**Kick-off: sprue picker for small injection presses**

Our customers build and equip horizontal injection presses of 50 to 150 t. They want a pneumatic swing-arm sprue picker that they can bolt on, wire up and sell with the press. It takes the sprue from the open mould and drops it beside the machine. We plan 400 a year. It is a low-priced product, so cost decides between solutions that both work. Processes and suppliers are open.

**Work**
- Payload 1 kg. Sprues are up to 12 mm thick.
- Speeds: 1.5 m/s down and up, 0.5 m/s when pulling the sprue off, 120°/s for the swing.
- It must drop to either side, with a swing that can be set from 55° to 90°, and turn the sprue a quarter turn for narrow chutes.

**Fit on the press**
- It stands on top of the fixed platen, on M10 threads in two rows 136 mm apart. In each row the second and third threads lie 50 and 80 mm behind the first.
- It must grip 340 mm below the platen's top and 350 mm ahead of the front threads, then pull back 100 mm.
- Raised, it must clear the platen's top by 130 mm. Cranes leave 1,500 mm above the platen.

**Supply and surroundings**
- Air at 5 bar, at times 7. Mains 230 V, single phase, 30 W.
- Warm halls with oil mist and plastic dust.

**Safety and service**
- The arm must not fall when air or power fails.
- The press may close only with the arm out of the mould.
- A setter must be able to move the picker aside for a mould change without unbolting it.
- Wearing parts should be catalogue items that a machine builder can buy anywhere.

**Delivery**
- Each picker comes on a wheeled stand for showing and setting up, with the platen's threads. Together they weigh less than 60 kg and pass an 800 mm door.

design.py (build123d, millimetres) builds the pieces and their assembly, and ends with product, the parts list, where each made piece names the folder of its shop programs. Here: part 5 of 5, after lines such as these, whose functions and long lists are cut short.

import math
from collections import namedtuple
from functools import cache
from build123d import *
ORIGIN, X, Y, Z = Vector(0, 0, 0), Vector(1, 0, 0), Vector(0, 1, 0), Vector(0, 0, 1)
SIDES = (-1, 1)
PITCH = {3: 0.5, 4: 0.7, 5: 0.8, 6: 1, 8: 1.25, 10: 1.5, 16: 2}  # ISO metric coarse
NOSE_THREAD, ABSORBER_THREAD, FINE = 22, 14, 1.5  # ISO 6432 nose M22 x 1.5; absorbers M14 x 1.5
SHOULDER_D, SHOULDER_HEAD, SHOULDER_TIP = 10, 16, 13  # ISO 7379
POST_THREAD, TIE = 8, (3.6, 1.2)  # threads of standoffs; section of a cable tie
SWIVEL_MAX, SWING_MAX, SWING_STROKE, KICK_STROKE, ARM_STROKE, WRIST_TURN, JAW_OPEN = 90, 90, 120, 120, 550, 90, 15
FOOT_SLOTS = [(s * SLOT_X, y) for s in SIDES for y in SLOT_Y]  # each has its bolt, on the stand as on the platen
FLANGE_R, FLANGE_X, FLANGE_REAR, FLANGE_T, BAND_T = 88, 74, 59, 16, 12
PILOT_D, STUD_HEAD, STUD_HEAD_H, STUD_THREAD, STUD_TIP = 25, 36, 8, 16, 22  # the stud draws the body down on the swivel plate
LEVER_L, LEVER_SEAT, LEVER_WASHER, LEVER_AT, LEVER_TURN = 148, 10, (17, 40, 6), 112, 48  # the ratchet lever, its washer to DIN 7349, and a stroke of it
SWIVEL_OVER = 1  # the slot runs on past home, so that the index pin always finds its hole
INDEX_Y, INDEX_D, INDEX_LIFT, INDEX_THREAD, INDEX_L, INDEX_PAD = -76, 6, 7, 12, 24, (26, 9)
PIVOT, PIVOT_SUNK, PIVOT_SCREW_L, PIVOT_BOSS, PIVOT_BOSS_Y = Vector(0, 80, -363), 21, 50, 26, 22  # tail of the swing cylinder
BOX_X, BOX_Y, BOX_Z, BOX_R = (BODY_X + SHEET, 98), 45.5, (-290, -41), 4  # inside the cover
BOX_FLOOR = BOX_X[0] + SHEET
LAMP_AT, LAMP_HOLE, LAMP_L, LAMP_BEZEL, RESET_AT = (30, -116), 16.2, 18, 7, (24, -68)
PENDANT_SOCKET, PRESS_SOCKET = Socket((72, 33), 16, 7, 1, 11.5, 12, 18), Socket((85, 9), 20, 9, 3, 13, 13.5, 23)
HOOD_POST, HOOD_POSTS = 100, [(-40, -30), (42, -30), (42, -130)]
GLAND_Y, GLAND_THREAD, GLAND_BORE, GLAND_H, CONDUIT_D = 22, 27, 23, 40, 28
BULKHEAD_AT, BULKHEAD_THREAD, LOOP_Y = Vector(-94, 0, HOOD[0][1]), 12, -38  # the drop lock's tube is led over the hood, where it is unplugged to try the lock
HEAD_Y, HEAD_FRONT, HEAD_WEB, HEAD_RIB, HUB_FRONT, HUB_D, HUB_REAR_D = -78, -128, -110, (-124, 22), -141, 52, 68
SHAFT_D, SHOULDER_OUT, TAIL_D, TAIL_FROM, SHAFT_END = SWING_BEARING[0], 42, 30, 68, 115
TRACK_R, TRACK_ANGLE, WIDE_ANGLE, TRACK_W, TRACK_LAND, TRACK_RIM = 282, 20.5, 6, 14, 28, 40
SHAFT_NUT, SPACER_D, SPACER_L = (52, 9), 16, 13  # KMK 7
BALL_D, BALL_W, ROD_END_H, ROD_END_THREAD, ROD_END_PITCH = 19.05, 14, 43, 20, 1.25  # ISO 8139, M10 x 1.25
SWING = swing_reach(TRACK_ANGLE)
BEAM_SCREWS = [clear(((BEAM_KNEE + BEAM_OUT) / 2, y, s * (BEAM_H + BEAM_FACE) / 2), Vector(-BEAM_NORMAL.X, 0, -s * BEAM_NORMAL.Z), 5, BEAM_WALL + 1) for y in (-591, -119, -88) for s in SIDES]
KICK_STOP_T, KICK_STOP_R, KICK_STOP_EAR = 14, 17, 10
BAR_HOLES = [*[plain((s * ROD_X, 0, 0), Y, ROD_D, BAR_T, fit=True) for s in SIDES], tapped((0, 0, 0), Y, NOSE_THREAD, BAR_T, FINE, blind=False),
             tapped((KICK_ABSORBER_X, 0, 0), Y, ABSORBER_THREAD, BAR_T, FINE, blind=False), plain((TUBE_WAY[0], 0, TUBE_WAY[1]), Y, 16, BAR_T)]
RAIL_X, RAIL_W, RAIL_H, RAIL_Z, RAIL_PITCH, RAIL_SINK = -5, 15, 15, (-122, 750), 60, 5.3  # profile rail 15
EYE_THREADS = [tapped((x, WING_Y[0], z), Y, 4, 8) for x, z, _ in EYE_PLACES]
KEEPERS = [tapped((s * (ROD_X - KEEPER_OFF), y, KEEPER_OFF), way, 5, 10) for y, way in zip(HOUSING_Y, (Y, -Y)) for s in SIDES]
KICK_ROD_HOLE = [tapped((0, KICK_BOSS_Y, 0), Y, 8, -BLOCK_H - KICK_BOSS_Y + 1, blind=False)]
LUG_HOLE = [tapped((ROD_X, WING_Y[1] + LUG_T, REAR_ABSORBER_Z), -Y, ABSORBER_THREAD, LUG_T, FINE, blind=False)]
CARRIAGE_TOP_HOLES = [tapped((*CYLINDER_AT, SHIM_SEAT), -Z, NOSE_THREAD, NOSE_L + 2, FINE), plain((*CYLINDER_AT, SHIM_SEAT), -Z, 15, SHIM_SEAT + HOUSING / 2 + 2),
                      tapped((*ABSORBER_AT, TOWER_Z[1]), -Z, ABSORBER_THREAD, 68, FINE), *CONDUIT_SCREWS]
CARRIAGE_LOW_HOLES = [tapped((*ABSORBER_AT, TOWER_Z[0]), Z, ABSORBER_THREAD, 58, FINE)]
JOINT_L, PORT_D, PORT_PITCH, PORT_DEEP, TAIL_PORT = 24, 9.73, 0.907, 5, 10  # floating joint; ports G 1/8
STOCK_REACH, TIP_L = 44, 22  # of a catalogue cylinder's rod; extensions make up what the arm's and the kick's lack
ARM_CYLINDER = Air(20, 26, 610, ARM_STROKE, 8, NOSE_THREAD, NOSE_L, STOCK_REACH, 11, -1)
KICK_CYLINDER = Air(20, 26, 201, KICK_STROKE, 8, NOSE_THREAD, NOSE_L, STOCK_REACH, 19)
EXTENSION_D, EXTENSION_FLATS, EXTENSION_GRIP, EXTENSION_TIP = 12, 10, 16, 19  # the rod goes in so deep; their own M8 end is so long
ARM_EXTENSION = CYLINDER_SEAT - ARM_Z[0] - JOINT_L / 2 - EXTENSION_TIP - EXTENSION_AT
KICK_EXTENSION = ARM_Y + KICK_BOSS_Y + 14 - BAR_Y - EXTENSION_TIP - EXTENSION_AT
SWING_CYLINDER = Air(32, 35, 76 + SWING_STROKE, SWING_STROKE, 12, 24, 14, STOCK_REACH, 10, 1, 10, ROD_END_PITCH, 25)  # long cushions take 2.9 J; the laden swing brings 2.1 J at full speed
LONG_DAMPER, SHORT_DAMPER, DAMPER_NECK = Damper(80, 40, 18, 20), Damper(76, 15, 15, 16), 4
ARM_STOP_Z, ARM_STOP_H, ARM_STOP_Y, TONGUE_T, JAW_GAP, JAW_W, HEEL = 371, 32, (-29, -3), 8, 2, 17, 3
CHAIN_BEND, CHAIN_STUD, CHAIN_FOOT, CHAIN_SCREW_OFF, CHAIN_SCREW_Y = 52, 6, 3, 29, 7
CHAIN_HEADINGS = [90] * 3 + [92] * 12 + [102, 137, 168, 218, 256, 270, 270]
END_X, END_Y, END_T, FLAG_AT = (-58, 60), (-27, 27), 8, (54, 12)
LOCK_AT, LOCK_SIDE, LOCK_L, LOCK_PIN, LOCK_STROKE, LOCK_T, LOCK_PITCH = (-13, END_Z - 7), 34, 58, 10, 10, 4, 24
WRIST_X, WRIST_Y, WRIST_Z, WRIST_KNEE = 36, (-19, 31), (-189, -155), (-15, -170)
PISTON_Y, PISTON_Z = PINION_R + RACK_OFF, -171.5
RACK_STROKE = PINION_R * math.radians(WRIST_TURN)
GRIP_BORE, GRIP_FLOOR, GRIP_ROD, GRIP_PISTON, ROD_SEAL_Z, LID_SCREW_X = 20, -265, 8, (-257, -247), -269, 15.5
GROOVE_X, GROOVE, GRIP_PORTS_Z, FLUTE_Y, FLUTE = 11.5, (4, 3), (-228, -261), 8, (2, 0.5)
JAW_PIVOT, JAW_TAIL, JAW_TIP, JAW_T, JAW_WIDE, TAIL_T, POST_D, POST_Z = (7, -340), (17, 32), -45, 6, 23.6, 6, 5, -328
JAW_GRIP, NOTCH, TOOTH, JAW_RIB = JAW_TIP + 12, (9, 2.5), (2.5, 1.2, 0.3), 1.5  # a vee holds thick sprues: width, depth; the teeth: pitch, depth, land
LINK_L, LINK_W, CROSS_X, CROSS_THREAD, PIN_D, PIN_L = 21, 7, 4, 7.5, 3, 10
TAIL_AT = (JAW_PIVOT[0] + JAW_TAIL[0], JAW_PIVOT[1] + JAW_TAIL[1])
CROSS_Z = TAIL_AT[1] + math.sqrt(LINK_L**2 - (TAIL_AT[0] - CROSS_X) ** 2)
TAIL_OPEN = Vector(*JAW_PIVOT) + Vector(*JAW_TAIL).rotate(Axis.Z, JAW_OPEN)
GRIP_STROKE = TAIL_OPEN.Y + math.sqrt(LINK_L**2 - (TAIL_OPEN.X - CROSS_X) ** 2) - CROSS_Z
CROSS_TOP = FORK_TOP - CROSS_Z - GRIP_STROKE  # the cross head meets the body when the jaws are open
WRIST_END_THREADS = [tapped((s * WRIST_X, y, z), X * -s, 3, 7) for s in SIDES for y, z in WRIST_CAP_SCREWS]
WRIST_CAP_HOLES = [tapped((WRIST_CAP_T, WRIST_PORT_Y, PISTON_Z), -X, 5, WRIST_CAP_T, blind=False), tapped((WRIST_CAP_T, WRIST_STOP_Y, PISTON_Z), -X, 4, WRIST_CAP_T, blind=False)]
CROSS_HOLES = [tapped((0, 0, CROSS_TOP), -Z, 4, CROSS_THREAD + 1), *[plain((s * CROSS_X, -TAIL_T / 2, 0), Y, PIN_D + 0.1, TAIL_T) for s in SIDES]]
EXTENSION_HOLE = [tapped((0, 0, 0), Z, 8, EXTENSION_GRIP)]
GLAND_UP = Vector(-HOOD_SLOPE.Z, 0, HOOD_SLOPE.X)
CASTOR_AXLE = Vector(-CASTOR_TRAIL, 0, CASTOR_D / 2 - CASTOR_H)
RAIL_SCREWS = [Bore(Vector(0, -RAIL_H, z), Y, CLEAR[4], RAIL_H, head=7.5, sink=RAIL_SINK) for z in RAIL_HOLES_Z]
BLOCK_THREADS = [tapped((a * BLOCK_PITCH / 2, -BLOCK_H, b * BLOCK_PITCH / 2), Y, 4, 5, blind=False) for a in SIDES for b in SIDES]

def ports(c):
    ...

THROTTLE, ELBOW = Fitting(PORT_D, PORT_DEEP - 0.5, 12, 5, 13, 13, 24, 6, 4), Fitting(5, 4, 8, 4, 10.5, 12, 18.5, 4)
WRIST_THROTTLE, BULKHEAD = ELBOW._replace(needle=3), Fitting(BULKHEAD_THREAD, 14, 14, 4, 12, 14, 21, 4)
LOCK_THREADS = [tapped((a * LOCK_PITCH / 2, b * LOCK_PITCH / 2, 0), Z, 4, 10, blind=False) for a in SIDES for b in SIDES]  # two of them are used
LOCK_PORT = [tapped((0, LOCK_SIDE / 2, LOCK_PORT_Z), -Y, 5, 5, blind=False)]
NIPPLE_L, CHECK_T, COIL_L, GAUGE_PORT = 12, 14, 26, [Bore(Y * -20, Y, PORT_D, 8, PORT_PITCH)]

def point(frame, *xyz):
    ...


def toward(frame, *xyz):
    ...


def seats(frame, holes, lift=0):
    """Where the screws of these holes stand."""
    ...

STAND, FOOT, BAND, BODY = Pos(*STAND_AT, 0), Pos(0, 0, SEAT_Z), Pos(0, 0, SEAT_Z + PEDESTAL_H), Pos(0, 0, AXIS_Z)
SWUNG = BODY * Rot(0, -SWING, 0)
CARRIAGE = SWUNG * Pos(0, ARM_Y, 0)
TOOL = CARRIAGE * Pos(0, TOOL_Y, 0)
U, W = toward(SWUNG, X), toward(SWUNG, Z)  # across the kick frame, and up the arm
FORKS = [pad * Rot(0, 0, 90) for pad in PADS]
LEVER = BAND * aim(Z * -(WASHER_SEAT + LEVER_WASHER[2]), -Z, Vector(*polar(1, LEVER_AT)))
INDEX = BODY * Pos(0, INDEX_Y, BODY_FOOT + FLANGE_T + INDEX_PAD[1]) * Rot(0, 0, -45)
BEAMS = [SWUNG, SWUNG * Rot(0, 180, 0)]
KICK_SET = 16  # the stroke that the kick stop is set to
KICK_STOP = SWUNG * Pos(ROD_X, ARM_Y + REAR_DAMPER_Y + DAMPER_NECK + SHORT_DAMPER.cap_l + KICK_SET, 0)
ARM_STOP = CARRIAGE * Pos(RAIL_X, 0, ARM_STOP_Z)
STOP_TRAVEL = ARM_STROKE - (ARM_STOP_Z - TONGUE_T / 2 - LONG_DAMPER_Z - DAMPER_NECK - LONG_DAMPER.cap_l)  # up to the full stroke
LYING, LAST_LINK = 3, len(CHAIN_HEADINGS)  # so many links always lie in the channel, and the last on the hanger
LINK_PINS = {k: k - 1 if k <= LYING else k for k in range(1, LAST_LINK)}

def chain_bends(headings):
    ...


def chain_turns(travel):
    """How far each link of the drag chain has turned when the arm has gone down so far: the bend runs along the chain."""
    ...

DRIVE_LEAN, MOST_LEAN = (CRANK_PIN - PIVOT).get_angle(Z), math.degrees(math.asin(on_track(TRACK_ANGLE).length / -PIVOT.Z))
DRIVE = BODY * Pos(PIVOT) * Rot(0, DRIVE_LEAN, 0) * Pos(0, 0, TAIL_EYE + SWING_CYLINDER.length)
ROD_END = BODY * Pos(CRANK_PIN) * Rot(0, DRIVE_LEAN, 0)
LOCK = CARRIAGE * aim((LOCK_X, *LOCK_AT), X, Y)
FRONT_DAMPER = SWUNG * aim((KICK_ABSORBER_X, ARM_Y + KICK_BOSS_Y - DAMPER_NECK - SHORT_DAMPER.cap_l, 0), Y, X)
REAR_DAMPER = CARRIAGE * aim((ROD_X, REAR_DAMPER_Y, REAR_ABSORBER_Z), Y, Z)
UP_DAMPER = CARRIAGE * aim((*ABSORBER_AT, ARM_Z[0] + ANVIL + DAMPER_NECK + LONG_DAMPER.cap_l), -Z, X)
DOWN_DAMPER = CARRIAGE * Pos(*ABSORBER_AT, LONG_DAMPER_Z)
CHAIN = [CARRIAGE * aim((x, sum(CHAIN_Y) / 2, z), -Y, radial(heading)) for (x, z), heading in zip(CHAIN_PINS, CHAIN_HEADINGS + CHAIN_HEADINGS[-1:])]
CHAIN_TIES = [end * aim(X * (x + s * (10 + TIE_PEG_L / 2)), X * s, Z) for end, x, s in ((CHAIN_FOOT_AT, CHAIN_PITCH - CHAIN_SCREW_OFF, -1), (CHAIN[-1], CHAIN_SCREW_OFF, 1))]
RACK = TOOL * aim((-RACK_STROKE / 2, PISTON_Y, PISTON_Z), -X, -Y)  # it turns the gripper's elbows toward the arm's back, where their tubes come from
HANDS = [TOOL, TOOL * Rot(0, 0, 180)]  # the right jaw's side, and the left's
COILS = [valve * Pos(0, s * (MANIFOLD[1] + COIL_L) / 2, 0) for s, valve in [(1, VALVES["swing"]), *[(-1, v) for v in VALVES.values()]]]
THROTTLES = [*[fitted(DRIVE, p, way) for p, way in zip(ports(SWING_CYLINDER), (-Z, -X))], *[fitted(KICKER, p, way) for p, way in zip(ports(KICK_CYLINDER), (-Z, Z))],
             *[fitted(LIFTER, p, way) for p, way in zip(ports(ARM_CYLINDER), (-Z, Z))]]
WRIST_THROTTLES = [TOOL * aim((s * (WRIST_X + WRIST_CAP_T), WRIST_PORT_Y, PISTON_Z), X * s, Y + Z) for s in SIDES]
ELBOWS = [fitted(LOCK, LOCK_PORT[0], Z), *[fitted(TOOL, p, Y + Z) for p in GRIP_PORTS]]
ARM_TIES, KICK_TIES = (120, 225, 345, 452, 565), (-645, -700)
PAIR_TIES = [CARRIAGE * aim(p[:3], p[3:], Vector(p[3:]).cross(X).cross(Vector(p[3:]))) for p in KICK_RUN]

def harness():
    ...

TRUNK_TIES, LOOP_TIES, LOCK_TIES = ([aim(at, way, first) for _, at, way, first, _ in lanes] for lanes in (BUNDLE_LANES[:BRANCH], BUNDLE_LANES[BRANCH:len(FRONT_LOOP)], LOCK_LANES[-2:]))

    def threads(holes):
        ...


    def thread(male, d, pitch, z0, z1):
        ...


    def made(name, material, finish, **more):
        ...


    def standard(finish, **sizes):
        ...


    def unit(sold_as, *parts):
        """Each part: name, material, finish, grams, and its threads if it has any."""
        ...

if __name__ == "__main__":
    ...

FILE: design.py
    def air_cylinder(job, c, grams, rod_grams):
        option = "ISO 6432, stock rod" if not c.cushion else f"ordered with adjustable air cushions {c.cushion} long at both ends for 2.9 J, tail eye, rod 12 with M10 x 1.25"
        return unit(f"round air cylinder {c.bore} x {c.stroke}, double acting, magnetic piston, {round(0.6 * math.pi * c.bore**2 / 4)} N at 6 bar, {option}",
                    (f"{job} cylinder", "aluminium", "aluminium", grams, threads(ports(c)) + (thread(True, c.nose, FINE, 0, c.nose_l) if c.nose == NOSE_THREAD else [])),
                    (f"{job} rod", "steel C45", "chrome", rod_grams, thread(True, c.tip, c.pitch, c.reach - TIP_L, c.reach)))

    def shock_absorber(name, rod, a, grams):
        return unit(f"hydraulic shock absorber M14 x 1.5, {a.stroke} stroke, spring return, with cap", (name, "steel", black, grams, thread(True, ABSORBER_THREAD, FINE, 0, 7 - a.length)),
                    (rod, "steel", "chrome", 7), (f"{rod} collar", "polyurethane", "#d9cf5c plastic", 1), (f"{rod} cap", "acetal (POM)", "black plastic", 2))

    def socket(name, nut, s, grams):
        return {**unit(f"GX aviation connector, {s.d} mm panel socket, {s.ring + s.middle} pins, 125 V, 5 A", (name, "zinc", "nickel", grams, thread(True, s.d, 1, 0, s.front))),
                **unit(f"hex lock nut M{s.d}x1, {s.flats} across flats, 2 high", (nut, "brass", "nickel", round(grams / 9, 1), thread(False, s.d, 1, 0, 2)))}

    mild, sheet, cast, alloy, extruded, c45 = "mild steel S235", "steel DC01", "aluminium A356", "aluminium 6061-T6", "aluminium 6063-T6", "steel C45"
    white, black, green, zinc = "white paint", "blackened steel", "#2f4a4a paint", "zinc steel"
    pieces = {
        **made("Stand rail", mild, "black paint"), **made("Stand leg", mild, "black paint"), **made("Seat rail", mild, "black paint"), **made("Seat plate", mild, "black paint"),
        **made("Castor pad", mild, "black paint"), **made("Pedestal", cast, white), **made("Swivel plate", mild, black), **made("Swivel stud", c45, black), **made("Body", cast, white),
        **made("Swing shaft", c45, black), **made("Swing head", cast, white), **made("Swing crank", cast, white), **made("Crank bush", c45, zinc), **made("Pivot spacer", c45, zinc), **made("Bearing spacer", c45, black),
        **made("Guide rod", "hardened shaft steel", "chrome"), **made("Beam", extruded, "aluminium"), **made("End plate", alloy, white), **made("Cylinder bar", alloy, "aluminium", threads=threads(BAR_HOLES)),
        **made("Kick stop", "cast steel", "nickel"), **made("Carriage", cast, white, threads=threads(KICK_ROD_HOLE + LUG_HOLE + CARRIAGE_TOP_HOLES + CARRIAGE_LOW_HOLES + EYE_THREADS)), **made("Bush spacer", alloy, "aluminium"), **made("Conduit bracket", mild, "nickel"),
        **made("Lock bracket", mild, "nickel"), **made("Chain plate", mild, white), **made("Chain channel", sheet, white), **made("Chain hanger", sheet, white),
        **made("Arm extension", c45, zinc, threads=threads(EXTENSION_HOLE) + thread(True, 8, PITCH[8], ARM_EXTENSION, ARM_EXTENSION + EXTENSION_TIP)),
        **made("Kick extension", c45, zinc, threads=threads(EXTENSION_HOLE) + thread(True, 8, PITCH[8], KICK_EXTENSION, KICK_EXTENSION + EXTENSION_TIP)),
        **made("Arm profile", extruded, "aluminium"), **made("Arm stop", "cast steel", "nickel"), **made("Stop jaw", "cast steel", "nickel"), **made("Arm end plate", mild, "nickel"),
        **made("Wrist housing", alloy, green), **made("Wrist cap", mild, "nickel", threads=threads(WRIST_CAP_HOLES)), **made("Rack piston", c45, "steel"), **made("Wrist spindle", c45, black),
        **made("Gripper lid", alloy, "nickel"), **made("Clamp bar", alloy, "nickel"), **made("Gripper body", alloy, green),
        **made("Gripper piston", "stainless steel 303", "stainless steel", threads=thread(True, 4, PITCH[4], CROSS_Z + CROSS_TOP - 1.2, CROSS_Z + CROSS_TOP - CROSS_THREAD)),
        **made("Cross head", c45, "nickel", threads=threads(CROSS_HOLES)), **made("Toggle link", sheet, "nickel"), **made("Jaw", "cast steel", "nickel"), **made("Jaw post", "stainless steel 303", "stainless steel"),
        **made("Side plate", sheet, "nickel"), **made("Front strap", sheet, "nickel"), **made("Rear strap", sheet, white), **made("Box chassis", sheet, white), **made("Box cover", sheet, white),
        **made("Control board", "FR4", "green plastic"), **made("Valve chassis", sheet, white), **made("Valve roof", sheet, white), **made("Valve hood", sheet, white),
        **standard(black, Foot_bolt="ISO4762 M10x30", Swivel_plate_screw="ISO4762 M6x20", Strap_screw="ISO4762 M5x10", Box_screw="ISO7380 M5x12", Manifold_screw="ISO4762 M4x30",
                   Regulator_screw="ISO7380 M5x10", Hub_screw="ISO4762 M8x30", Eye_screw="ISO7380 M4x8", Head_screw="ISO4762 M8x20", Rear_rod_screw="ISO4762 M10x30",
                   Front_rod_screw="ISO4762 M10x25", Beam_screw="ISO7380 M5x12", Kick_stop_screw="ISO4762 M6x20", Bar_screw="ISO4762 M6x40", Block_screw="ISO4762 M4x12",
                   Bracket_screw="ISO4762 M5x12", Lock_screw="ISO7380 M4x12", Switch_screw="ISO4762 M3x12", Rail_screw="ISO4762 M4x16", Hanger_screw="ISO7380 M4x8", Stop_screw="ISO4762 M5x30",
                   Arm_end_screw="ISO4762 M5x20", Anvil_screw="ISO4762 M8x8", Wrist_screw="ISO4762 M6x20", Clamp_screw="ISO4762 M4x20", Lid_screw="ISO4762 M3x12", Absorber_nut="ISO4035 M14x1.5",
                   Grip_switch_screw="ISO7380 M3x8"),
        **standard(zinc, Castor_screw="ISO7380 M8x12", Board_standoff="STANDOFF M3x8", Board_screw="ISO7380 M3x6", Post_screw="ISO7380 M3x6", Clinch_nut="CLINCH M4", Cover_screw="ISO7380 M4x6",
                   Earth_stud="STUD M4x8", Earth_nut="ISO4032 M4", Hood_screw="ISO7380 M6x8", Ear_screw="ISO7380 M4x8", Ear_nut="ISO4032 M4", Rod_end_nut="ISO4035 M10x1.25", Crank_bolt="ISO4762 M10x60", Crank_nut="ISO7040 M10", Rod_nut="ISO4035 M8", Keeper_screw="ISO7380 M5x10",
                   Rear_strap_screw="ISO7380 M5x10", Chain_screw="ISO7380 M4x10", Chain_nut="ISO4032 M4", Wrist_cap_screw="ISO7380 M3x10", Wrist_stop="ISO4026 M4x12", Side_screw="ISO7380 M3x6"),
        **standard("ground steel", Stop_pin="ISO2338 10x28", Link_pin="ISO2338 3x10", Magnet="MAGNET 10x3", Wrist_bearing_inner="BEARING 6901", Wrist_bearing_outer="BEARING 6901"),
        **{name: {**entry, "material": "rubber NBR"} for name, entry in standard("black rubber", Rack_seal="ORING 12x2", Cap_seal="ORING 17x1.5", Lid_seal="ORING 21x1.5", Rod_seal="ORING 8x1.5", Piston_seal="ORING 16x2").items()},
        **unit("braked swivel castor, wheel 75 x 25, plate 77 x 67, 60 kg", ("Castor plate", zinc, "black paint", 153), ("Castor fork", zinc, "black paint", 270), ("Castor wheel", "PP", "#4a4238 plastic", 80)),
        **unit("thick washer DIN 7349 M10, 25 x 4, zinc steel", ("Foot washer", zinc, zinc, 13), ("Crank washer", zinc, zinc, 13)),
        **unit("spring lock washer M10, DIN 7980, square section, 10.2 x 16 x 2.5", ("Foot lock washer", "spring steel", black, 2)),
        **unit("thick washer DIN 7349 M16, 40 x 6, zinc steel", ("Lever washer", zinc, zinc, 48)),
        **unit("large or penny washer ISO7093 M5, 15 x 1, zinc steel", ("Keeper washer", zinc, zinc, 1.2)),

        **unit("flat ratchet tension lever 148 mm with ball knob, tapped M16 x 26 deep", ("Lever nut", "steel", black, 120, thread(False, STUD_THREAD, PITCH[STUD_THREAD], 0, STUD_TIP + 4)), ("Lever", "steel", black, 400)),
        **unit("index plunger M12x1.5 with pull ring, hardened pin 6, travel 7, sprung", ("Index plunger", zinc, zinc, 20, thread(True, INDEX_THREAD, FINE, 0, -INDEX_L)), ("Index pin", "steel", "nickel", 9)),
        **unit("bore circlip DIN 472 62 x 2, groove 65 x 2.15", ("Swing circlip", "spring steel", black, 12)),
        **unit("bore circlip DIN 472 24 x 1.2, groove 25.2 x 1.3", ("Wrist circlip", "spring steel", black, 1.4)),
        **unit("deep groove ball bearing 6007-2RS, 35 x 62 x 14", ("Swing bearing inner", "bearing steel", "ground steel", 55), ("Swing bearing outer", "bearing steel", "ground steel", 100)),
        **unit("shoulder screw 10 x 50, M8, ISO 7379, 12.9", ("Pivot screw", "alloy steel", black, 45, thread(True, 8, PITCH[8], -2.8, -SHOULDER_TIP))),
        **unit("shaft lock nut KMK 7, M35 x 1.5, with its own locking insert", ("Shaft nut", "steel", "steel", 60, thread(False, SHAFT_D, FINE, 0, SHAFT_NUT[1]))),
        **unit("key DIN 6885 form A, 8 x 7 x 45", ("Crank key", c45, "steel", 19)),
        **unit("key DIN 6885 form A, 10 x 8 x 50", ("Head key", c45, "steel", 30)),
        **unit("female rod end ISO 8139, M10 x 1.25, right-hand, bore 10, 14 kN", ("Rod end", zinc, zinc, 55, thread(False, 10, ROD_END_PITCH, -ROD_END_H, ROD_END_THREAD - ROD_END_H)), ("Rod end ball", "bearing steel", "chrome", 17)),
        **air_cylinder("Swing", SWING_CYLINDER, 310, 210), **air_cylinder("Kick", KICK_CYLINDER, 190, 100), **air_cylinder("Arm", ARM_CYLINDER, 430, 265),
        **shock_absorber("Absorber", "Plunger", SHORT_DAMPER, 65), **shock_absorber("Long absorber", "Long plunger", LONG_DAMPER, 70),
        **unit("hex lock nut M22x1.5, 27 across flats, 7 high", ("Nose nut", zinc, zinc, 15, thread(False, NOSE_THREAD, FINE, 0, 7))),
        **unit("shim rings 22 x 30, steel, DIN 988, a pack of 0.1 to 1 thick", ("Nose shim", "steel", "steel", 2.6)),
        **unit("sealing nut M4, 7 across flats, 4 high, its polyamide ring seals and locks the thread", ("Wrist stop nut", zinc, zinc, 0.9, thread(False, 4, PITCH[4], 0, 4))),
        **unit("floating joint M8", ("Floating joint", "steel", zinc, 40, thread(True, 8, PITCH[8], 0, -END_T) + thread(False, 8, PITCH[8], JOINT_L, JOINT_L / 2 - 1))),
        **unit("compact air cylinder 20 x 10, magnetic piston, through rod, a spring of 60 to 70 N extends it, with pull knob", ("Drop lock", "aluminium", "aluminium", 130, threads(LOCK_THREADS + LOCK_PORT)),
               ("Lock pin", "steel", "chrome", 60, thread(True, 6, PITCH[6], LOCK_L + 8, LOCK_L + 15)), ("Lock knob", "PA6", "black plastic", 2, thread(False, 6, PITCH[6], LOCK_L + 8, LOCK_L + 15))),
        **unit("one-way flow control elbow G1/8, 6 mm tube, meter-out", ("Throttle", "brass", "nickel", 14, thread(True, PORT_D, PORT_PITCH, 0, -THROTTLE.thread_l)), ("Throttle body", "PBT", "black plastic", 4)),
        **unit("one-way flow control elbow M5, 4 mm tube, meter-out", ("Wrist throttle", "brass", "nickel", 5, thread(True, 5, PITCH[5], 0, -WRIST_THROTTLE.thread_l)), ("Wrist throttle body", "PBT", "black plastic", 2.7)),
        **unit("one-touch bulkhead elbow M12x1 for 4 mm tube, 10 bar", ("Bulkhead", "brass", "nickel", 13, thread(True, BULKHEAD_THREAD, 1, 0, -BULKHEAD.thread_l)), ("Bulkhead body", "PBT", "black plastic", 3)),
        **unit("hex lock nut M12x1, 14 across flats, 4 high", ("Bulkhead nut", "brass", "nickel", 2, thread(False, BULKHEAD_THREAD, 1, 0, 4))),
        **unit("one-touch elbow M5 for 4 mm tube, 10 bar", ("Elbow", "brass", "nickel", 2.5, thread(True, 5, PITCH[5], 0, -ELBOW.thread_l)), ("Elbow body", "PBT", "black plastic", 2.7)),
        **unit("linear ball bush 20 x 32 x 42, standard, 882 N dynamic, 1370 N static", ("Ball bush", "bearing steel", black, 87)),
        **unit("profile rail and carriage 15, standard, 872 long, 11.4 kN", ("Rail", "bearing steel", "ground steel", 1260), ("Rail block", "bearing steel", "ground steel", 180, threads(BLOCK_THREADS))),
        **unit("drag chain 15 x 30, R38, pitch 32, closed back, with end brackets and tie pegs", ("Chain link", "PA6-GF30", "black plastic", 9), ("Chain foot", "PA6-GF30", "black plastic", 11), ("Chain head", "PA6-GF30", "black plastic", 11)),
        **unit("gland for corrugated conduit 28, M27 x 2, with lock nut", ("Conduit gland", "PA6", "black plastic", 26, thread(True, GLAND_THREAD, 2, 0, -10))),
        **unit("lock nut M27 x 2, nylon", ("Gland nut", "PA6", "black plastic", 2, thread(False, GLAND_THREAD, 2, 0, 5))),
        **{name: {**entry, "flexible": True} for name, entry in unit("cable tie 3.6 x 140, nylon, 180 N", *[(f"{job} tie", "PA66", "black plastic", 0.7) for job in ("Arm", "Kick", "Trunk", "Loop", "Lock", "Pair", "Chain")]).items()},
        **unit("screw-mount tie with an eye for M4, strap 3.6 x 150, nylon, 180 N", ("Eye tie", "PA66", "black plastic", 0.8)),
        **unit("valve island 24 V DC, 1 W a coil, with silencers: a 3/2 valve with a 4 mm port, a 3/2 soft-start dump valve, and behind this five 5/2 solenoid valves, one with two coils; "
               "two have pilot-operated check blocks with bleed buttons and 6 mm push-in ports, one has 6 mm ports, two have 4 mm ports", ("Manifold", "aluminium", "aluminium", 380), ("Valve coil", "PA6", "black plastic", 35),
               *[(name, "aluminium", "aluminium", grams) for name, grams in (("Lock valve", 55), ("Dump valve", 55), ("Valve", 50), ("Check block", 38), ("Kick valve", 65), ("Hand valve", 60))]),
        **unit("filter regulator 8 mm push-in, 0.5 to 8 bar, with gauge and bracket", ("Filter regulator", "aluminium", "grey paint", 220, thread(False, 34, FINE, -18, -12) + threads(GAUGE_PORT)),
               ("Filter bowl", "PC", "clear", 25, thread(True, 34, FINE, -18, -12)), ("Pressure gauge", "steel", "white paint", 55, [{**t, "male": True} for t in threads(GAUGE_PORT)])),
        **unit("male-female hexagon standoff M6 x 100 + 8, 10 across flats, steel", ("Hood post", zinc, zinc, 68, thread(True, 6, PITCH[6], 0, -POST_THREAD) + thread(False, 6, PITCH[6], HOOD_POST, HOOD_POST - POST_THREAD))),
        **unit("male-female hexagon standoff M6 x 18 + 8, 10 across flats, steel", ("Flag", zinc, black, 12, thread(True, 6, PITCH[6], 0, -END_T))),
        **unit("brass spacer M3 x 40, hexagon 5.5, tapped at both ends", ("Cover post", "brass", "brass", 8, thread(False, 3, PITCH[3], 0, POST_THREAD) + thread(False, 3, PITCH[3], BOX_X[1] - BOX_FLOOR, BOX_X[1] - BOX_FLOOR - POST_THREAD))),
        **unit("open frame power supply 230 V to 24 V, 1.25 A, 30 W", ("Power supply", "circuit board", "green plastic", 68)),
        **unit("IEC 60320 C14 inlet with 1 A fuse, snap-in for 2 mm, 250 V", ("Mains inlet", "PA66", "black plastic", 17)),
        **unit("mains rocker switch, lit, 2-pole, 16 A, 230 V, snaps into 28.5 x 22", ("Mains switch", "PA66", "black plastic", 11), ("Rocker", "PC", "#d01820 plastic", 4)),
        **unit("red LED panel lamp 24 V DC 20 mA, 16 mm, domed", ("Alarm lamp", "brass", "chrome", 12, thread(True, 16, 1, 0, -LAMP_L)), ("Lamp lens", "PC", "#d01820 plastic", 1)),
        **unit("hex lock nut M16x1, 19 across flats, 2.5 high", ("Lamp nut", "brass", "nickel", 2, thread(False, 16, 1, 0, 2.5))),
        **socket("Pendant socket", "Socket nut", PENDANT_SOCKET, 12), **socket("Press socket", "Press socket nut", PRESS_SOCKET, 20),
        **unit("crimp ring terminal M4, 1-2.5 mm2", ("Earth tag", "copper", "tin", 0.8)),
        **unit("spring lock washer M4, DIN 127 B, 4.1 x 7.6 x 0.9", ("Earth washer", zinc, zinc, 0.2)),
        **{name: {**entry, "flexible": True} for name, entry in unit("rubber grommet for a 20 mm hole, 20 x 15, 2 mm panel", ("Grommet", "rubber", "black rubber", 2)).items()},
        **{name: {**entry, "flexible": True} for name, entry in unit("rubber grommet for an 8 mm hole, 8 x 5, 1.5 mm panel", ("Tube grommet", "rubber", "black rubber", 0.4)).items()},
        **unit("reed switch 24 V with band clip for a 32 mm cylinder", ("Swing switch", "PBT", "black plastic", 12)),
        **unit("reed switch 24 V for a 4 mm groove, with a slotted tab", ("Grip switch", "PBT", "black plastic", 3)),
        **unit("reed switch 24 V for a round 4 mm groove, with its clamp screw", ("Lock switch", "PBT", "black plastic", 0.6)),
        **unit("inductive proximity switch 24 V PNP, 5 mm, flat", ("Arm-up switch", "zinc", "nickel", 20), ("Switch head", "ABS", "#e8791c plastic", 8)),
    }

    def the(name, *numbers):
        return [f"{name}-{n}" for n in numbers or [1]]

    def one(*names):
        return [f"{name}-1" for name in names]

    def all_of(name, count, first=1):
        return the(name, *range(first, first + count))

    def fittings(name, *numbers):
        return the(name, *numbers) + the(f"{name} body", *numbers)

    def plunger_of(n, name="Plunger"):
        return [f"{name}{part}-{n}" for part in ("", " collar", " cap")]

    links = range(1, LAST_LINK)
    carriage_ties = {"Arm tie": len(ARM_TIES), "Trunk tie": len(TRUNK_TIES), "Loop tie": len(LOOP_TIES), "Lock tie": len(LOCK_TIES), "Pair tie": len(PAIR_TIES)}
    bodies = {
        "base": one("Pedestal"),
        **{f"{part} {n}": the(f"Castor {part}", n) for n in range(1, 5) for part in ("fork", "wheel")},
        "body": [*one("Body", "Stop pin", "Index plunger", "Pivot screw", "Pivot spacer", "Front strap", "Rear strap", "Rear strap screw", "Box chassis", "Control board", "Power supply", "Mains inlet", "Press socket", "Press socket nut",
                      "Pendant socket", "Socket nut", "Box cover", "Mains switch", "Alarm lamp", "Lamp lens", "Lamp nut", "Valve chassis", "Valve roof", "Manifold", "Lock valve", "Dump valve", "Kick valve", "Valve hood", "Ear screw", "Ear nut",
                      "Bulkhead", "Bulkhead body", "Bulkhead nut", "Tube grommet", "Conduit gland", "Gland nut", "Filter regulator", "Filter bowl", "Pressure gauge", "Rocker"),
                 *[copy for name, count in {"Swing circlip": 2, "Swing bearing outer": 2, "Strap screw": 2, "Box screw": 3, "Board standoff": 8, "Board screw": 8, "Cover post": 2, "Post screw": 4,
                                            "Earth tag": 3, "Earth stud": 3, "Earth washer": 3, "Earth nut": 3, "Clinch nut": 2, "Grommet": 2, "Cover screw": 2, "Valve": 2, "Check block": 2, "Hand valve": 2, "Valve coil": len(COILS),
                                            "Manifold screw": 2, "Hood post": 3, "Hood screw": 3, "Regulator screw": 2}.items() for copy in all_of(name, count)]],
        "lever": one("Lever", "Lever nut"),
        "index pin": one("Index pin"),
        "swing cylinder": [*one("Swing cylinder"), *all_of("Swing switch", 2), *fittings("Throttle", 1, 2)],
        "swing rod": one("Swing rod", "Rod end", "Rod end nut"),
        "crank pin": one("Crank bush", "Crank washer", "Crank bolt", "Rod end ball", "Crank nut"),
        "frame": [*one("Swing shaft", "Shaft nut", "Crank key", "Swing crank", "Head key", "Swing head", "Head screw", "End plate", "Cylinder bar", "Kick cylinder", "Nose nut", "Absorber", "Absorber nut"),
                  *fittings("Throttle", 3, 4), *all_of("Beam screw", 12),
                  *[copy for name in ("Swing bearing inner", "Bearing spacer", "Hub screw", "Guide rod", "Rear rod screw", "Front rod screw", "Beam", "Bar screw", "Kick tie") for copy in all_of(name, 2)]],
        "carriage": [*one("Carriage", "Kick rod", "Kick extension", "Rod nut", "Long absorber", "Arm cylinder", "Nose shim", "Conduit bracket", "Lock bracket", "Drop lock", "Lock switch", "Arm-up switch", "Switch head",
                          "Chain plate", "Chain channel", "Chain foot", "Chain tie"),
                     "Conduit gland-2", "Gland nut-2", "Absorber-2", "Long absorber-2", *the("Absorber nut", 2, 3, 4), *fittings("Throttle", 5, 6), *fittings("Elbow", 1),
                     *[copy for name, count in {"Ball bush": 4, "Bush spacer": 2, "Keeper washer": 4, "Keeper screw": 4, "Rail block": 2, "Block screw": 8, "Bracket screw": 6, "Eye tie": 2, "Eye screw": 2,
                                                "Lock screw": 2, "Switch screw": 2, "Chain screw": 2, "Chain nut": 2, **carriage_ties}.items() for copy in all_of(name, count)]],
        "kick stop": one("Kick stop", "Kick stop screw"),
        "lock pin": one("Lock pin", "Lock knob"),
        "front plunger": plunger_of(1), "rear plunger": plunger_of(2), "up plunger": plunger_of(2, "Long plunger"), "down plunger": plunger_of(1, "Long plunger"),
        **{f"link {k}": the("Chain link", k) for k in links},
        "arm": [*one("Arm profile", "Rail", "Arm rod", "Arm extension", "Chain hanger", "Chain head", "Arm end plate", "Floating joint", "Anvil screw", "Flag", "Wrist housing", "Wrist circlip"), "Rod nut-2", "Chain tie-2", *the("Chain link", LAST_LINK), *the("Chain screw", 3, 4), *the("Chain nut", 3, 4),
                *all_of("Rail screw", len(RAIL_SCREWS)), *all_of("Wrist cap screw", 8), *fittings("Wrist throttle", 1, 2),
                *[copy for name in ("Hanger screw", "Arm end screw", "Wrist screw", "Wrist bearing outer", "Cap seal", "Wrist cap", "Wrist stop", "Wrist stop nut") for copy in all_of(name, 2)]],
        "arm stop": [*one("Arm stop", "Stop jaw"), *all_of("Stop screw", 2)],
        "rack": [*one("Rack piston"), *all_of("Rack seal", 2)],
        "wrist": [*one("Wrist spindle", "Gripper lid", "Clamp bar", "Lid seal", "Gripper body", "Rod seal", "Grip switch", "Grip switch screw"), *fittings("Elbow", 2, 3), *all_of("Jaw post", 3), *all_of("Side screw", 10),
                  *[copy for name in ("Wrist bearing inner", "Clamp screw", "Lid screw", "Side plate") for copy in all_of(name, 2)]],
        "grip piston": one("Gripper piston", "Piston seal", "Magnet", "Cross head"),
        "right jaw": the("Jaw", 1), "left jaw": the("Jaw", 2),
        "right toggle": the("Toggle link", 1, 2) + the("Link pin", 1, 2), "left toggle": the("Toggle link", 3, 4) + the("Link pin", 3, 4),
    }

    def joint(name, kind, on, moves, at, axis, span, **more):
        return {"name": name, "type": kind, "on": on, "moves": moves, "at": at, "axis": axis, **({"range": span} if span else {}), **more}

    def chain_joint(k):
        row, side, pin = ["carriage", *[f"link {n}" for n in links], "arm"], -1 if k <= LYING else 1, LINK_PINS[k]
        bend = chain_bends(CHAIN_HEADINGS)[pin]
        return joint(row[k], "hinge", row[k + side], row[k], CHAIN[pin].position, Y * side, [-bend, CHAIN_BEND - bend], limp=True)

    def put(copies, way, travel):
        return {"put": copies, "from": way, "travel": travel}

    def group(name, first, *steps):
        return {"group": name, "steps": [{"put": first}, *steps]}

    def screw_in(name, frames, travel, first=1):
        """One step for the screws that point the same way."""
        ways = {}
        for n, frame in enumerate(frames, first):
            ways.setdefault(tuple(round(v, 6) for v in toward(frame, Z)), []).append(f"{name}-{n}")
        return [put(copies, way, travel) for way, copies in ways.items()]

    def fit(name, frames, *numbers):
        return [put(fittings(name, n), toward(frames[n - 1], Z), 8) for n in numbers]

    def absorber_in(copies, nut, frame):
        way = toward(frame, Z)
        return [group(f"absorber {nut}", copies, put(the("Absorber nut", nut), -way, 80)), put([f"@absorber {nut}"], way, 80)]

    def move(seconds, joints):
        return {"move": joints, "seconds": seconds}

    def stroke(swing, start, end, steps=9):
        places = [start + (end - start) * k / steps for k in range(1, steps + 1)]
        return [{**move(0.07, {**as_set, "swing": swing, "arm": place, **chain_turns(place)}), "steady": True} for place in places]

    as_set = {"swivel": 0, "crank pin": 0}
    along_drive, tie_on = toward(DRIVE, Z), lambda copies: {"put": copies, "in_place": "tied"}
    toggle_turn = math.degrees(math.asin((TAIL_AT[0] - CROSS_X) / LINK_L) - math.asin((TAIL_OPEN.X - CROSS_X) / LINK_L))
    # Screws that stay put, the arm cylinder's nose, the stock rods in their extensions and the gripper's cross head take thread locker; the seals and the rack are greased, the swivel's face stays dry.
    order = [
        {"put": the("Stand rail", 1, 3)}, put(the("Stand rail", 2, 4), Z, 50), put(all_of("Castor pad", 4), -Z, 10), put(all_of("Stand leg", 4), Z, 20),
        put(the("Seat rail", 1, 3), Z, 50), put(the("Seat rail", 2, 4), Z, 50), put(one("Seat plate"), Z, 20),
        *[put([f"Castor {part}-{n}" for part in ("plate", "fork", "wheel")], -Z, 10) for n in range(1, 5)], put(all_of("Castor screw", 16), -Z, 10),
        group("swivel", one("Pedestal"), put(one("Swivel plate"), Z, 10), put(all_of("Swivel plate screw", 4), Z, 30),
              group("body", one("Body"), put(one("Stop pin"), -Z, 16), put(one("Index plunger", "Index pin"), Z, 35)), put(["@body"], Z, 15),
              {"put": one("Swivel stud"), "path": [Z * 120, Y * 90]}, put(one("Lever washer"), -Z, 115), {"put": one("Lever", "Lever nut"), "path": [Z * -24, Y * 90]}),  # the nut is run on through the open foot
        put(["@swivel"], Z, 20), put(all_of("Foot washer", len(FOOT_SLOTS)), Z, 5), put(all_of("Foot lock washer", len(FOOT_SLOTS)), Z, 5),
        put(all_of("Foot bolt", len(FOOT_SLOTS)), Z, 32),  # tightened crosswise to 40 N m, the four under the flange from the side

        # Each swing bearing is pressed onto the shaft by its inner ring, with the shaft backed at its other end; the outer rings slide into the body
        put(the("Swing circlip", 1), Y, 25), group("shaft", one("Swing shaft"), put(["Swing bearing outer-1", "Swing bearing inner-1"], -Y, 85)), put(["@shaft"], -Y, 200),
        put(["Swing bearing outer-2", "Swing bearing inner-2"], Y, 80), put(the("Swing circlip", 2), Y, 65), put(the("Bearing spacer", 2), Y, 65), put(one("Shaft nut"), Y, 60), put(the("Bearing spacer", 1), -Y, 70),
        put(one("Head key"), W, 10), put(one("Crank key"), -W, 10), put(one("Swing crank"), Y, 50), put(the("Hub screw", 1), U, 40), put(one("Crank bush"), -Y, 12),
        group("swing drive", one("Swing cylinder", "Swing rod"), put(the("Swing switch", 1), -along_drive, 75), put(the("Swing switch", 2), along_drive, 215),
              put(one("Rod end nut"), along_drive, 25), put(one("Rod end", "Rod end ball"), along_drive, 20), *fit("Throttle", THROTTLES, 1, 2)),
        {"put": ["@swing drive"], "path": [Y * -1, X * 60]}, put(one("Pivot spacer"), -X, 40), put(one("Pivot screw"), Y, 65), put(one("Crank washer"), Y, 5), put(one("Crank bolt"), Y, 65), put(one("Crank nut"), -Y, 15),

        group("gripper", one("Gripper body"), put(one("Rod seal"), -W, 30),
              group("piston", one("Gripper piston"), put(one("Piston seal"), W, 10), put(one("Magnet"), W, 5)), put(["@piston"], W, 90), put(one("Cross head"), -W, 25),
              put(one("Lid seal"), W, 5), put(one("Gripper lid"), W, 10), put(all_of("Lid screw", 2), W, 15),
              put(the("Jaw", 1), U, 30), put(the("Jaw", 2), -U, 30), put(the("Toggle link", 1, 2), U, 30), put(the("Toggle link", 3, 4), -U, 30), put(all_of("Link pin", 4), -Y, 20),
              put(all_of("Jaw post", 3), -Y, 30), put(the("Side plate", 1), Y, 10), put(all_of("Side screw", 5), Y, 10), put(the("Side plate", 2), -Y, 10), put(all_of("Side screw", 5, 6), -Y, 10),
              put(one("Grip switch"), -Y, 6), put(one("Grip switch screw"), -Y, 10), *fit("Elbow", ELBOWS, 2, 3)),
        group("wrist", one("Wrist housing"), put(["Wrist bearing outer-1", "Wrist bearing inner-1"], -W, 50),
              group("rack", one("Rack piston"), put(the("Rack seal", 2), -U, 10)), put(["@rack"], -U, 70),
              put(the("Rack seal", 1), U, 22),
              put(one("Wrist spindle"), -W, 55), put(["Wrist bearing outer-2", "Wrist bearing inner-2"], -W, 35), put(one("Wrist circlip"), -W, 25),
              *[step for n, s in enumerate(SIDES, 1) for step in (put(the("Cap seal", n), U * s, 5), put(the("Wrist cap", n), U * s, 5), put(the("Wrist stop", n), U * s, 14), put(the("Wrist stop nut", n), U * s, 8))],
              *screw_in("Wrist cap screw", seats(TOOL, WRIST_END_THREADS), 12), *fit("Wrist throttle", WRIST_THROTTLES, 1, 2),
              put(["@gripper"], -W, 20), put(one("Clamp bar"), -Y, 10), put(all_of("Clamp screw", 2), -Y, 25)),
        group("arm", one("Arm profile"), put(one("Rail"), -Y, 10), put(all_of("Rail screw", len(RAIL_SCREWS)), -Y, 22), put(one("Arm end plate"), -W, 10), put(all_of("Arm end screw", 2), -W, 25),
              put(["@wrist"], -W, 10), put(all_of("Wrist screw", 2), W, 22), put(one("Floating joint", "Anvil screw", "Flag"), W, 10)),
        group("carriage", one("Carriage"), put(all_of("Bush spacer", 2), -Y, 60), put(the("Ball bush", 1, 2), -Y, 45), put(the("Ball bush", 3, 4), Y, 45),
              put(the("Keeper washer", 1, 2), -Y, 5), put(the("Keeper washer", 3, 4), Y, 5), *screw_in("Keeper screw", seats(CARRIAGE, KEEPERS), 12),
              put(all_of("Rail block", 2), Y, 45), put(all_of("Block screw", 8), -Y, 20), put(all_of("Eye tie", 2), -Y, 40), put(all_of("Eye screw", 2), -Y, 40),
              put(["Absorber-2", *plunger_of(2)], Y, 80), put(the("Absorber nut", 2), -Y, 62), *absorber_in(["Long absorber-2", *plunger_of(2, "Long plunger")], 3, UP_DAMPER),
              *absorber_in(["Long absorber-1", *plunger_of(1, "Long plunger")], 4, DOWN_DAMPER)),
        group("frame", one("Swing head"), put(all_of("Guide rod", 2), -Y, 25), put(all_of("Rear rod screw", 2), Y, 45), put(one("Kick stop"), -Y, 200), put(one("Kick stop screw"), W, 20),
              put(["@carriage"], -Y, 180),
              group("kicker", one("Cylinder bar"), put(one("Kick cylinder", "Kick rod"), -Y, 75), put(one("Nose nut"), Y, 65), put(one("Kick extension"), Y, 30), put(the("Rod nut", 1), Y, 20), *absorber_in(["Absorber-1", *plunger_of(1)], 1, FRONT_DAMPER), *fit("Throttle", THROTTLES, 3, 4)),
              put(["@kicker"], -Y, 80), put(all_of("Bar screw", 2), W, 42), put(one("End plate"), -Y, 200), put(all_of("Front rod screw", 2), -Y, 40),
              put(the("Beam", 1), U, 30), put(the("Beam", 2), -U, 30), *screw_in("Beam screw", [seat for place in BEAMS for seat in seats(place, BEAM_SCREWS)], 14)),
        put(["@frame"], -Y, 70), put(the("Hub screw", 2), U, 40), put(one("Head screw"), W, 22),
        put(["@arm"], -W, 830), put(the("Rod nut", 2), -Y, 30), put(one("Nose shim"), W, 35), group("lifter", one("Arm cylinder", "Arm rod"), put(one("Arm extension"), -W, 25)), put(["@lifter"], W, 165), *fit("Throttle", THROTTLES, 5, 6),
        put(one("Arm stop"), U, 10), put(one("Stop jaw"), -U, 4), put(all_of("Stop screw", 2), U, 32),
        group("lock", one("Lock bracket"), put(one("Drop lock", "Lock pin", "Lock knob"), U, 25), put(all_of("Lock screw", 2), -U, 15), put(one("Arm-up switch", "Switch head"), U, 12),
              put(all_of("Switch screw", 2), U, 15), put(one("Lock switch"), U, 60), *fit("Elbow", ELBOWS, 1)),
        put(["@lock"], U, 20), put(the("Bracket screw", 5, 6), U, 14),
        group("conduit bracket", one("Conduit bracket"), put(the("Conduit gland", 2), W, 12), put(the("Gland nut", 2), -W, 10)), put(["@conduit bracket"], W, 15), put(the("Bracket screw", 1, 2), W, 14),
        group("chain", one("Chain plate"), put(one("Chain channel"), W, 10), put(one("Chain foot"), W, 130), *[{"put": [copy], "in_place": "opened"} for copy in the("Chain link", *links, LAST_LINK) + one("Chain head")],
              put(the("Chain screw", 1, 2), -U, 12), put(the("Chain nut", 1, 2), U, 6),
              put(one("Chain hanger"), U, 10), put(the("Chain screw", 3, 4), -U, 12), put(the("Chain nut", 3, 4), U, 6)),
        put(["@chain"], Y, 30), put(the("Bracket screw", 3, 4), U, 14), put(all_of("Hanger screw", 2), Y, 10),

        group("valve chassis", one("Valve chassis"), put(one("Valve roof"), -X, 110), put(the("Grommet", 2), -X, 6), put(one("Ear screw"), -Y, 10), put(one("Ear nut"), Y, 8),
              put(the("Conduit gland", 1), GLAND_UP, 12), put(the("Gland nut", 1), -GLAND_UP, 10), put(fittings("Bulkhead", 1), Z, 16), put(one("Bulkhead nut"), -Z, 15), put(one("Tube grommet"), GLAND_UP, 6)),
        put(["@valve chassis"], -X, 10),
        put([*one("Manifold", "Lock valve", "Dump valve", "Kick valve"), *all_of("Valve", 2), *all_of("Check block", 2), *all_of("Hand valve", 2), *all_of("Valve coil", len(COILS))], -X, 20),
        put(all_of("Manifold screw", 2), -X, 32), put(all_of("Hood post", 3), -X, 10), put(one("Valve hood"), -X, 40), put(all_of("Hood screw", 3), -X, 10),
        put(one("Filter regulator", "Filter bowl", "Pressure gauge"), -X, 20), put(all_of("Regulator screw", 2), -X, 12),
        put(one("Front strap", "Rear strap"), X, 10), put(all_of("Strap screw", 2) + one("Rear strap screw"), X, 12),
        group("box", one("Box chassis"), put(all_of("Board standoff", 8), -X, 10), put(the("Earth stud", 1, 2), -X, 10), put(all_of("Clinch nut", 2), -Y, 4), put(the("Grommet", 1), X, 6),
              put(the("Earth tag", 1, 2), X, 45), put(the("Earth washer", 1, 2), X, 8), put(the("Earth nut", 1, 2), X, 8),
              put(one("Control board", "Power supply"), X, 45), put(all_of("Board screw", 8), X, 8), put(all_of("Cover post", 2), X, 45), put(the("Post screw", 1, 2), -X, 8),
              put(one("Pendant socket", "Press socket"), Z, 15), put(one("Socket nut", "Press socket nut"), -Z, 14), put(one("Mains inlet"), -Z, 35)),
        put(["@box"], X, 10), put(all_of("Box screw", 3), X, 14),
        group("cover", one("Box cover"), put(one("Mains switch", "Rocker"), X, 30), put(one("Alarm lamp", "Lamp lens"), X, 20), put(one("Lamp nut"), -X, 20),
              put(the("Earth stud", 3), Y, 10), put(the("Earth tag", 3), -Y, 10), put(the("Earth washer", 3), -Y, 8), put(the("Earth nut", 3), -Y, 8)),
        put(["@cover"], X, 50), put(the("Post screw", 3, 4), X, 8), put(all_of("Cover screw", 2), Y, 8),
        *[tie_on(all_of(name, count)) for name, count in {**carriage_ties, "Kick tie": len(KICK_TIES), "Chain tie": len(CHAIN_TIES)}.items()],
    ]

    product = {
        "name": "Swing-arm sprue picker",
        "yearly": 400,
        "pieces": pieces,
        "bodies": bodies,
        "joins": [
            *[[f"{rail}-{n}", f"{rail}-{n % 4 + 1}", "weld"] for rail in ("Stand rail", "Seat rail") for n in range(1, 5)],
            *[[f"Stand leg-{n}", f"{rail}-{k}", "weld"] for rail in ("Stand rail", "Seat rail") for n in range(1, 5) for k in (n, (n + 2) % 4 + 1)],
            *[[f"Castor pad-{n}", f"Stand rail-{rail}", "weld"] for n, rail in enumerate((1, 3, 1, 3), 1)],
            *[["Seat plate-1", rail, "weld"] for rail in all_of("Seat rail", 4)], ["Chain plate-1", "Chain channel-1", "weld"], ["Valve roof-1", "Valve chassis-1", "weld"],  # sheet is stitched by TIG
            ["Stop pin-1", "Body-1", "press"], ["Swing head-1", "Swing shaft-1", "clamp"], ["Swing crank-1", "Swing shaft-1", "clamp"],
            *[[copy, "Swing shaft-1", "press"] for copy in all_of("Swing bearing inner", 2)], *[[copy, "Wrist spindle-1", "press"] for copy in all_of("Wrist bearing inner", 2)],
            *[[copy, "Wrist housing-1", "press"] for copy in all_of("Wrist bearing outer", 2)],
            *[[copy, "Body-1", "snap"] for copy in all_of("Swing circlip", 2)], ["Wrist circlip-1", "Wrist housing-1", "snap"],
            *[[copy, "Box chassis-1", "press"] for copy in all_of("Board standoff", 8) + all_of("Clinch nut", 2) + all_of("Earth stud", 2)], ["Earth stud-3", "Box cover-1", "press"],
            ["Mains inlet-1", "Box chassis-1", "snap"], ["Mains switch-1", "Box cover-1", "snap"],
            *[[copy, "Swing cylinder-1", "clamp"] for copy in all_of("Swing switch", 2)], ["Lock switch-1", "Drop lock-1", "clamp"],
            *[["Cylinder bar-1", rod, "clamp"] for rod in all_of("Guide rod", 2)],
            *[[copy, "Arm cylinder-1", "tie"] for copy in all_of("Arm tie", len(ARM_TIES))], *[[copy, "Kick cylinder-1", "tie"] for copy in all_of("Kick tie", len(KICK_TIES))],
            ["Chain tie-1", "Chain foot-1", "tie"], ["Chain tie-2", "Chain head-1", "tie"], ["Magnet-1", "Gripper piston-1", "glue"], ["Lamp lens-1", "Alarm lamp-1", "press"],
            *[[*fittings(name, n), "press"] for name, count in (("Throttle", len(THROTTLES)), ("Wrist throttle", 2), ("Elbow", len(ELBOWS)), ("Bulkhead", 1))
              for n in range(1, count + 1)],  # as sold, a body swivels on its stud, held by its seals' friction
            *[[f"Link pin-{pin}", f"Toggle link-{link}", "press"] for pair in ((1, 2), (3, 4)) for pin in pair for link in pair],
        ],
        "joints": [
            *[j for n, fork in enumerate(FORKS, 1) for j in (joint(f"castor {n}", "hinge", "base", f"fork {n}", fork.position, Z, None), joint(f"wheel {n}", "hinge", f"fork {n}", f"wheel {n}", point(fork, CASTOR_AXLE), X, None))],
            joint("clamp", "screw", "base", "lever", LEVER.position, -Z, [0, LEVER_TURN], pitch=PITCH[STUD_THREAD], holds_by=["Lever nut-1", "Lever washer-1"]),
            joint("index", "slide", "body", "index pin", INDEX.position, Z, [0, INDEX_LIFT]),
            joint("swivel", "hinge", "base", "body", point(BAND, 0, 0, BAND_T), -Z, [-SWIVEL_OVER, SWIVEL_MAX], after={"clamp": LEVER_TURN, "index": INDEX_LIFT}, holds_by=["Swivel stud-1", "Body-1"]),
            joint("swing", "hinge", "body", "frame", BODY.position, -Y, [-SWING, SWING_MAX - SWING], after={"crank pin": TRACK_ANGLE - WIDE_ANGLE}),
            joint("crank pin", "hinge", "frame", "crank pin", point(SWUNG, PIVOT), -Y, [0, 2 * TRACK_ANGLE], after={"swing": -SWING}, holds_by=["Crank bush-1", "Swing crank-1"]),
            joint("swing cylinder", "hinge", "body", "swing cylinder", point(BODY, PIVOT), Y, [-MOST_LEAN - DRIVE_LEAN, MOST_LEAN - DRIVE_LEAN]),
            joint("swing rod", "slide", "swing cylinder", "swing rod", DRIVE.position, along_drive, [-SWING_STROKE, 0]),
            joint("kick", "slide", "frame", "carriage", CARRIAGE.position, Y, [0, KICK_STROKE], after={"kick stop": KICK_STROKE - KICK_SET}),

            joint("kick stop", "slide", "frame", "kick stop", KICK_STOP.position, Y, [0, HEAD_FRONT - KICK_STOP.position.Y - KICK_STOP_T], holds_by=["Kick stop-1", "Guide rod-2"]),
            joint("lock", "slide", "carriage", "lock pin", LOCK.position, U, [0, LOCK_STROKE]),
            joint("arm", "slide", "carriage", "arm", point(CARRIAGE, RAIL_X, -RAIL_H / 2, 0), -W, [0, ARM_STROKE], after={**as_set, "lock": LOCK_STROKE, "arm stop": STOP_TRAVEL}),
            joint("arm stop", "slide", "arm", "arm stop", ARM_STOP.position, W, [0, RAIL_Z[1] - ARM_STOP_Z + ARM_STOP_H], holds_by=["Arm stop-1", "Rail-1"], comes_out=True),
            joint("front plunger", "slide", "frame", "front plunger", FRONT_DAMPER.position, Y, [0, SHORT_DAMPER.stroke]),
            joint("rear plunger", "slide", "carriage", "rear plunger", REAR_DAMPER.position, Y, [-SHORT_DAMPER.stroke, 0]),
            joint("up plunger", "slide", "carriage", "up plunger", UP_DAMPER.position, -W, [0, LONG_DAMPER.stroke]),
            joint("down plunger", "slide", "carriage", "down plunger", DOWN_DAMPER.position, W, [-LONG_DAMPER.stroke, 0]),
            *[chain_joint(k) for k in (*links[:LYING], *links[:LYING - 1:-1])],
            joint("wrist", "hinge", "arm", "wrist", point(TOOL, 0, 0, PISTON_Z), -W, [0, WRIST_TURN]),
            joint("rack", "slide", "arm", "rack", RACK.position, U, [0, RACK_STROKE]),
            joint("grip", "slide", "wrist", "grip piston", point(TOOL, 0, 0, GRIP_PISTON[0]), W, [0, GRIP_STROKE]),
            *[j for side, hand in zip(("right", "left"), HANDS) for j in (
                joint(f"{side} jaw", "hinge", "wrist", f"{side} jaw", point(hand, JAW_PIVOT[0], 0, JAW_PIVOT[1]), toward(hand, -Y), [0, JAW_OPEN]),
                joint(f"{side} toggle", "hinge", "grip piston", f"{side} toggle", point(hand, CROSS_X, 0, CROSS_Z), toward(hand, Y), [0, toggle_turn]))],
        ],
        "stops": [{"joint": "swivel", "at": SWIVEL_MAX, "between": ["Stop pin-1", "Swivel plate-1"]}],
        "loops": [{"between": ["swing rod", "crank pin"], "at": ROD_END.position, "axis": Y}, {"between": [f"link {LYING}", f"link {LYING + 1}"], "at": CHAIN[LYING].position, "axis": Y},
                  *[{"between": [f"{side} toggle", f"{side} jaw"], "at": point(hand, TAIL_AT[0], 0, TAIL_AT[1]), "axis": Y} for side, hand in zip(("right", "left"), HANDS)]],
        "couples": [{"follows": "rack", "drive": "wrist", "ratio": RACK_STROKE / WRIST_TURN, "between": ["Rack piston-1", "Wrist spindle-1"]}],  # it is the rack that turns the wrist
        "followers": [{"joint": f"{job} plunger", "between": between, "toward": 1} for job, between in (
            ("front", ["Plunger cap-1", "Carriage-1"]), ("rear", ["Plunger cap-2", "Kick stop-1"]), ("up", ["Long plunger cap-2", "Anvil screw-1"]), ("down", ["Long plunger cap-1", "Arm stop-1"]))],
        # Rated at 5 bar, peak at 7 bar, without friction, on the side of the piston that gives least; the swing where the arm weighs most on it: level, with the crank pin set for 90 degrees.
        # The drop lock's valve draws its pin. If the air fails, its spring throws it between 3 and 2.5 bar. The laden arm sinks at 2.1, or sooner by the push of the upstroke absorber's spring, which must stay below 10 N.
        "drives": [{"joint": "swing", "by": ["Swing cylinder-1", "Swing rod-1"], "rated": 26, "peak": 36, "speed": 120},
                   {"joint": "kick", "by": ["Kick cylinder-1", "Kick rod-1"], "rated": 132, "peak": 185, "speed": 500},
                   {"joint": "arm", "by": ["Arm cylinder-1", "Arm rod-1"], "rated": 132, "peak": 185, "speed": 1500},
                   {"joint": "lock", "by": ["Drop lock-1", "Lock pin-1"], "rated": 48, "peak": 95, "speed": 100},
                   {"joint": "rack", "by": ["Wrist housing-1", "Rack piston-1"], "rated": 100, "peak": 140, "speed": 47},
                   {"joint": "grip", "by": ["Gripper body-1", "Gripper piston-1"], "rated": 132, "peak": 185, "speed": 300}],
        "tools": [{"on": "Gripper body-1", "at": point(TOOL, 0, 0, JAW_PIVOT[1] + JAW_GRIP), "payload_kg": 1}],
        # Rails: 230 V from the inlet (fuse 1 A) through the two-pole switch to the supply; 24 V 1.25 A from the supply to the board; 5 V 50 mA from the board's regulator.
        # Earth: from the inlet to its own stud on the chassis, whose standoffs carry the supply; a bond from a second stud to the cover.
        # Air, 5 bar: filter regulator, the lock's valve, dump valve, five valves. Swing, kick and arm take 6 mm tube, wrist, gripper and drop lock 4 mm; swing, kick, arm and wrist have throttles.
        # Eight coils of 42 mA, a two-core lead, a transistor and a diode each. Their 24 V passes the stop relay, which holds itself in
        # through the press's and the pendant's stop buttons, is read by the controller, and comes back only by the pendant's start button.
        # A stop, or a power cut, dumps the air: the check blocks hold swing and arm where they are, and the drop lock comes out. Before work on the robot, their buttons bleed both cylinders through the throttles.
        # A start with the arm down draws the pin first, on full pressure, and opens the dump valve only when the lock's switch reports it drawn; if that switch opens in a cycle, the air is dumped.
        # A start with the arm up lets the air in first, and draws the pin when the soft start is over and the cylinder carries the arm.
        # Five switches (swing home, swing out, sprue gripped, arm up, lock drawn): the board's inputs, a lead each. Each switches +24 V, so that a lead that is cut or earthed reads as off.
        # Alarm lamp and buzzer: a transistor each.
        # The press may close only through two relays in series, both read back: one hangs straight on the arm-up and swing-out switches, the other on the controller and the stop relay.
        # The press's lead (its stop, the pendant's stop, mould area free, ejector, next cycle, mould open, gate shut) and the pendant plug into the two sockets under the box.
        # Tubes and leads for the carriage and the hand run in the conduit and the drag chain.
        "cables": harness(),
        "order": order,
        "show": [
            move(0.9, {**as_set, "swing": -SWING, "lock": LOCK_STROKE, "arm stop": STOP_TRAVEL, "kick stop": KICK_STROKE - KICK_SET}), move(0.4, {"kick": KICK_STROKE, "grip": GRIP_STROKE}), *stroke(-SWING, 0, ARM_STROKE),
            move(0.4, {"kick": 0}), move(0.2, {"grip": 0}), move(0.4, {"kick": KICK_STROKE}), *stroke(-SWING, ARM_STROKE, 0), move(0.7, {**as_set, "swing": 0, "kick": 0}), *stroke(0, 0, ARM_STROKE),
            move(0.4, {"wrist": WRIST_TURN}), move(0.2, {"grip": GRIP_STROKE}), move(0.3, {"wrist": 0}), *stroke(0, ARM_STROKE, 0), move(0.4, {"grip": 0, "lock": 0})],
        "spec": {"grams": 51000,
                 "volts": 230, "watts": 30, "loads": [{"in": housing, "bar": 7} for housing in one("Wrist housing", "Gripper body")],
                 "flows": [{"of": "air", "bar": 7, "in": point(elbow, ELBOW.reach - 2, 0, ELBOW.rise), "out": point(TOOL, *room), "bore": 2} for elbow, room in (
                     (WRIST_THROTTLES[1], (WRIST_X - 4, PISTON_Y, PISTON_Z)), (ELBOWS[1], (0, 0, GRIP_PORTS_Z[0])), (ELBOWS[2], (GRIP_ROD - 1, 0, GRIP_PORTS_Z[1])))]},
    }
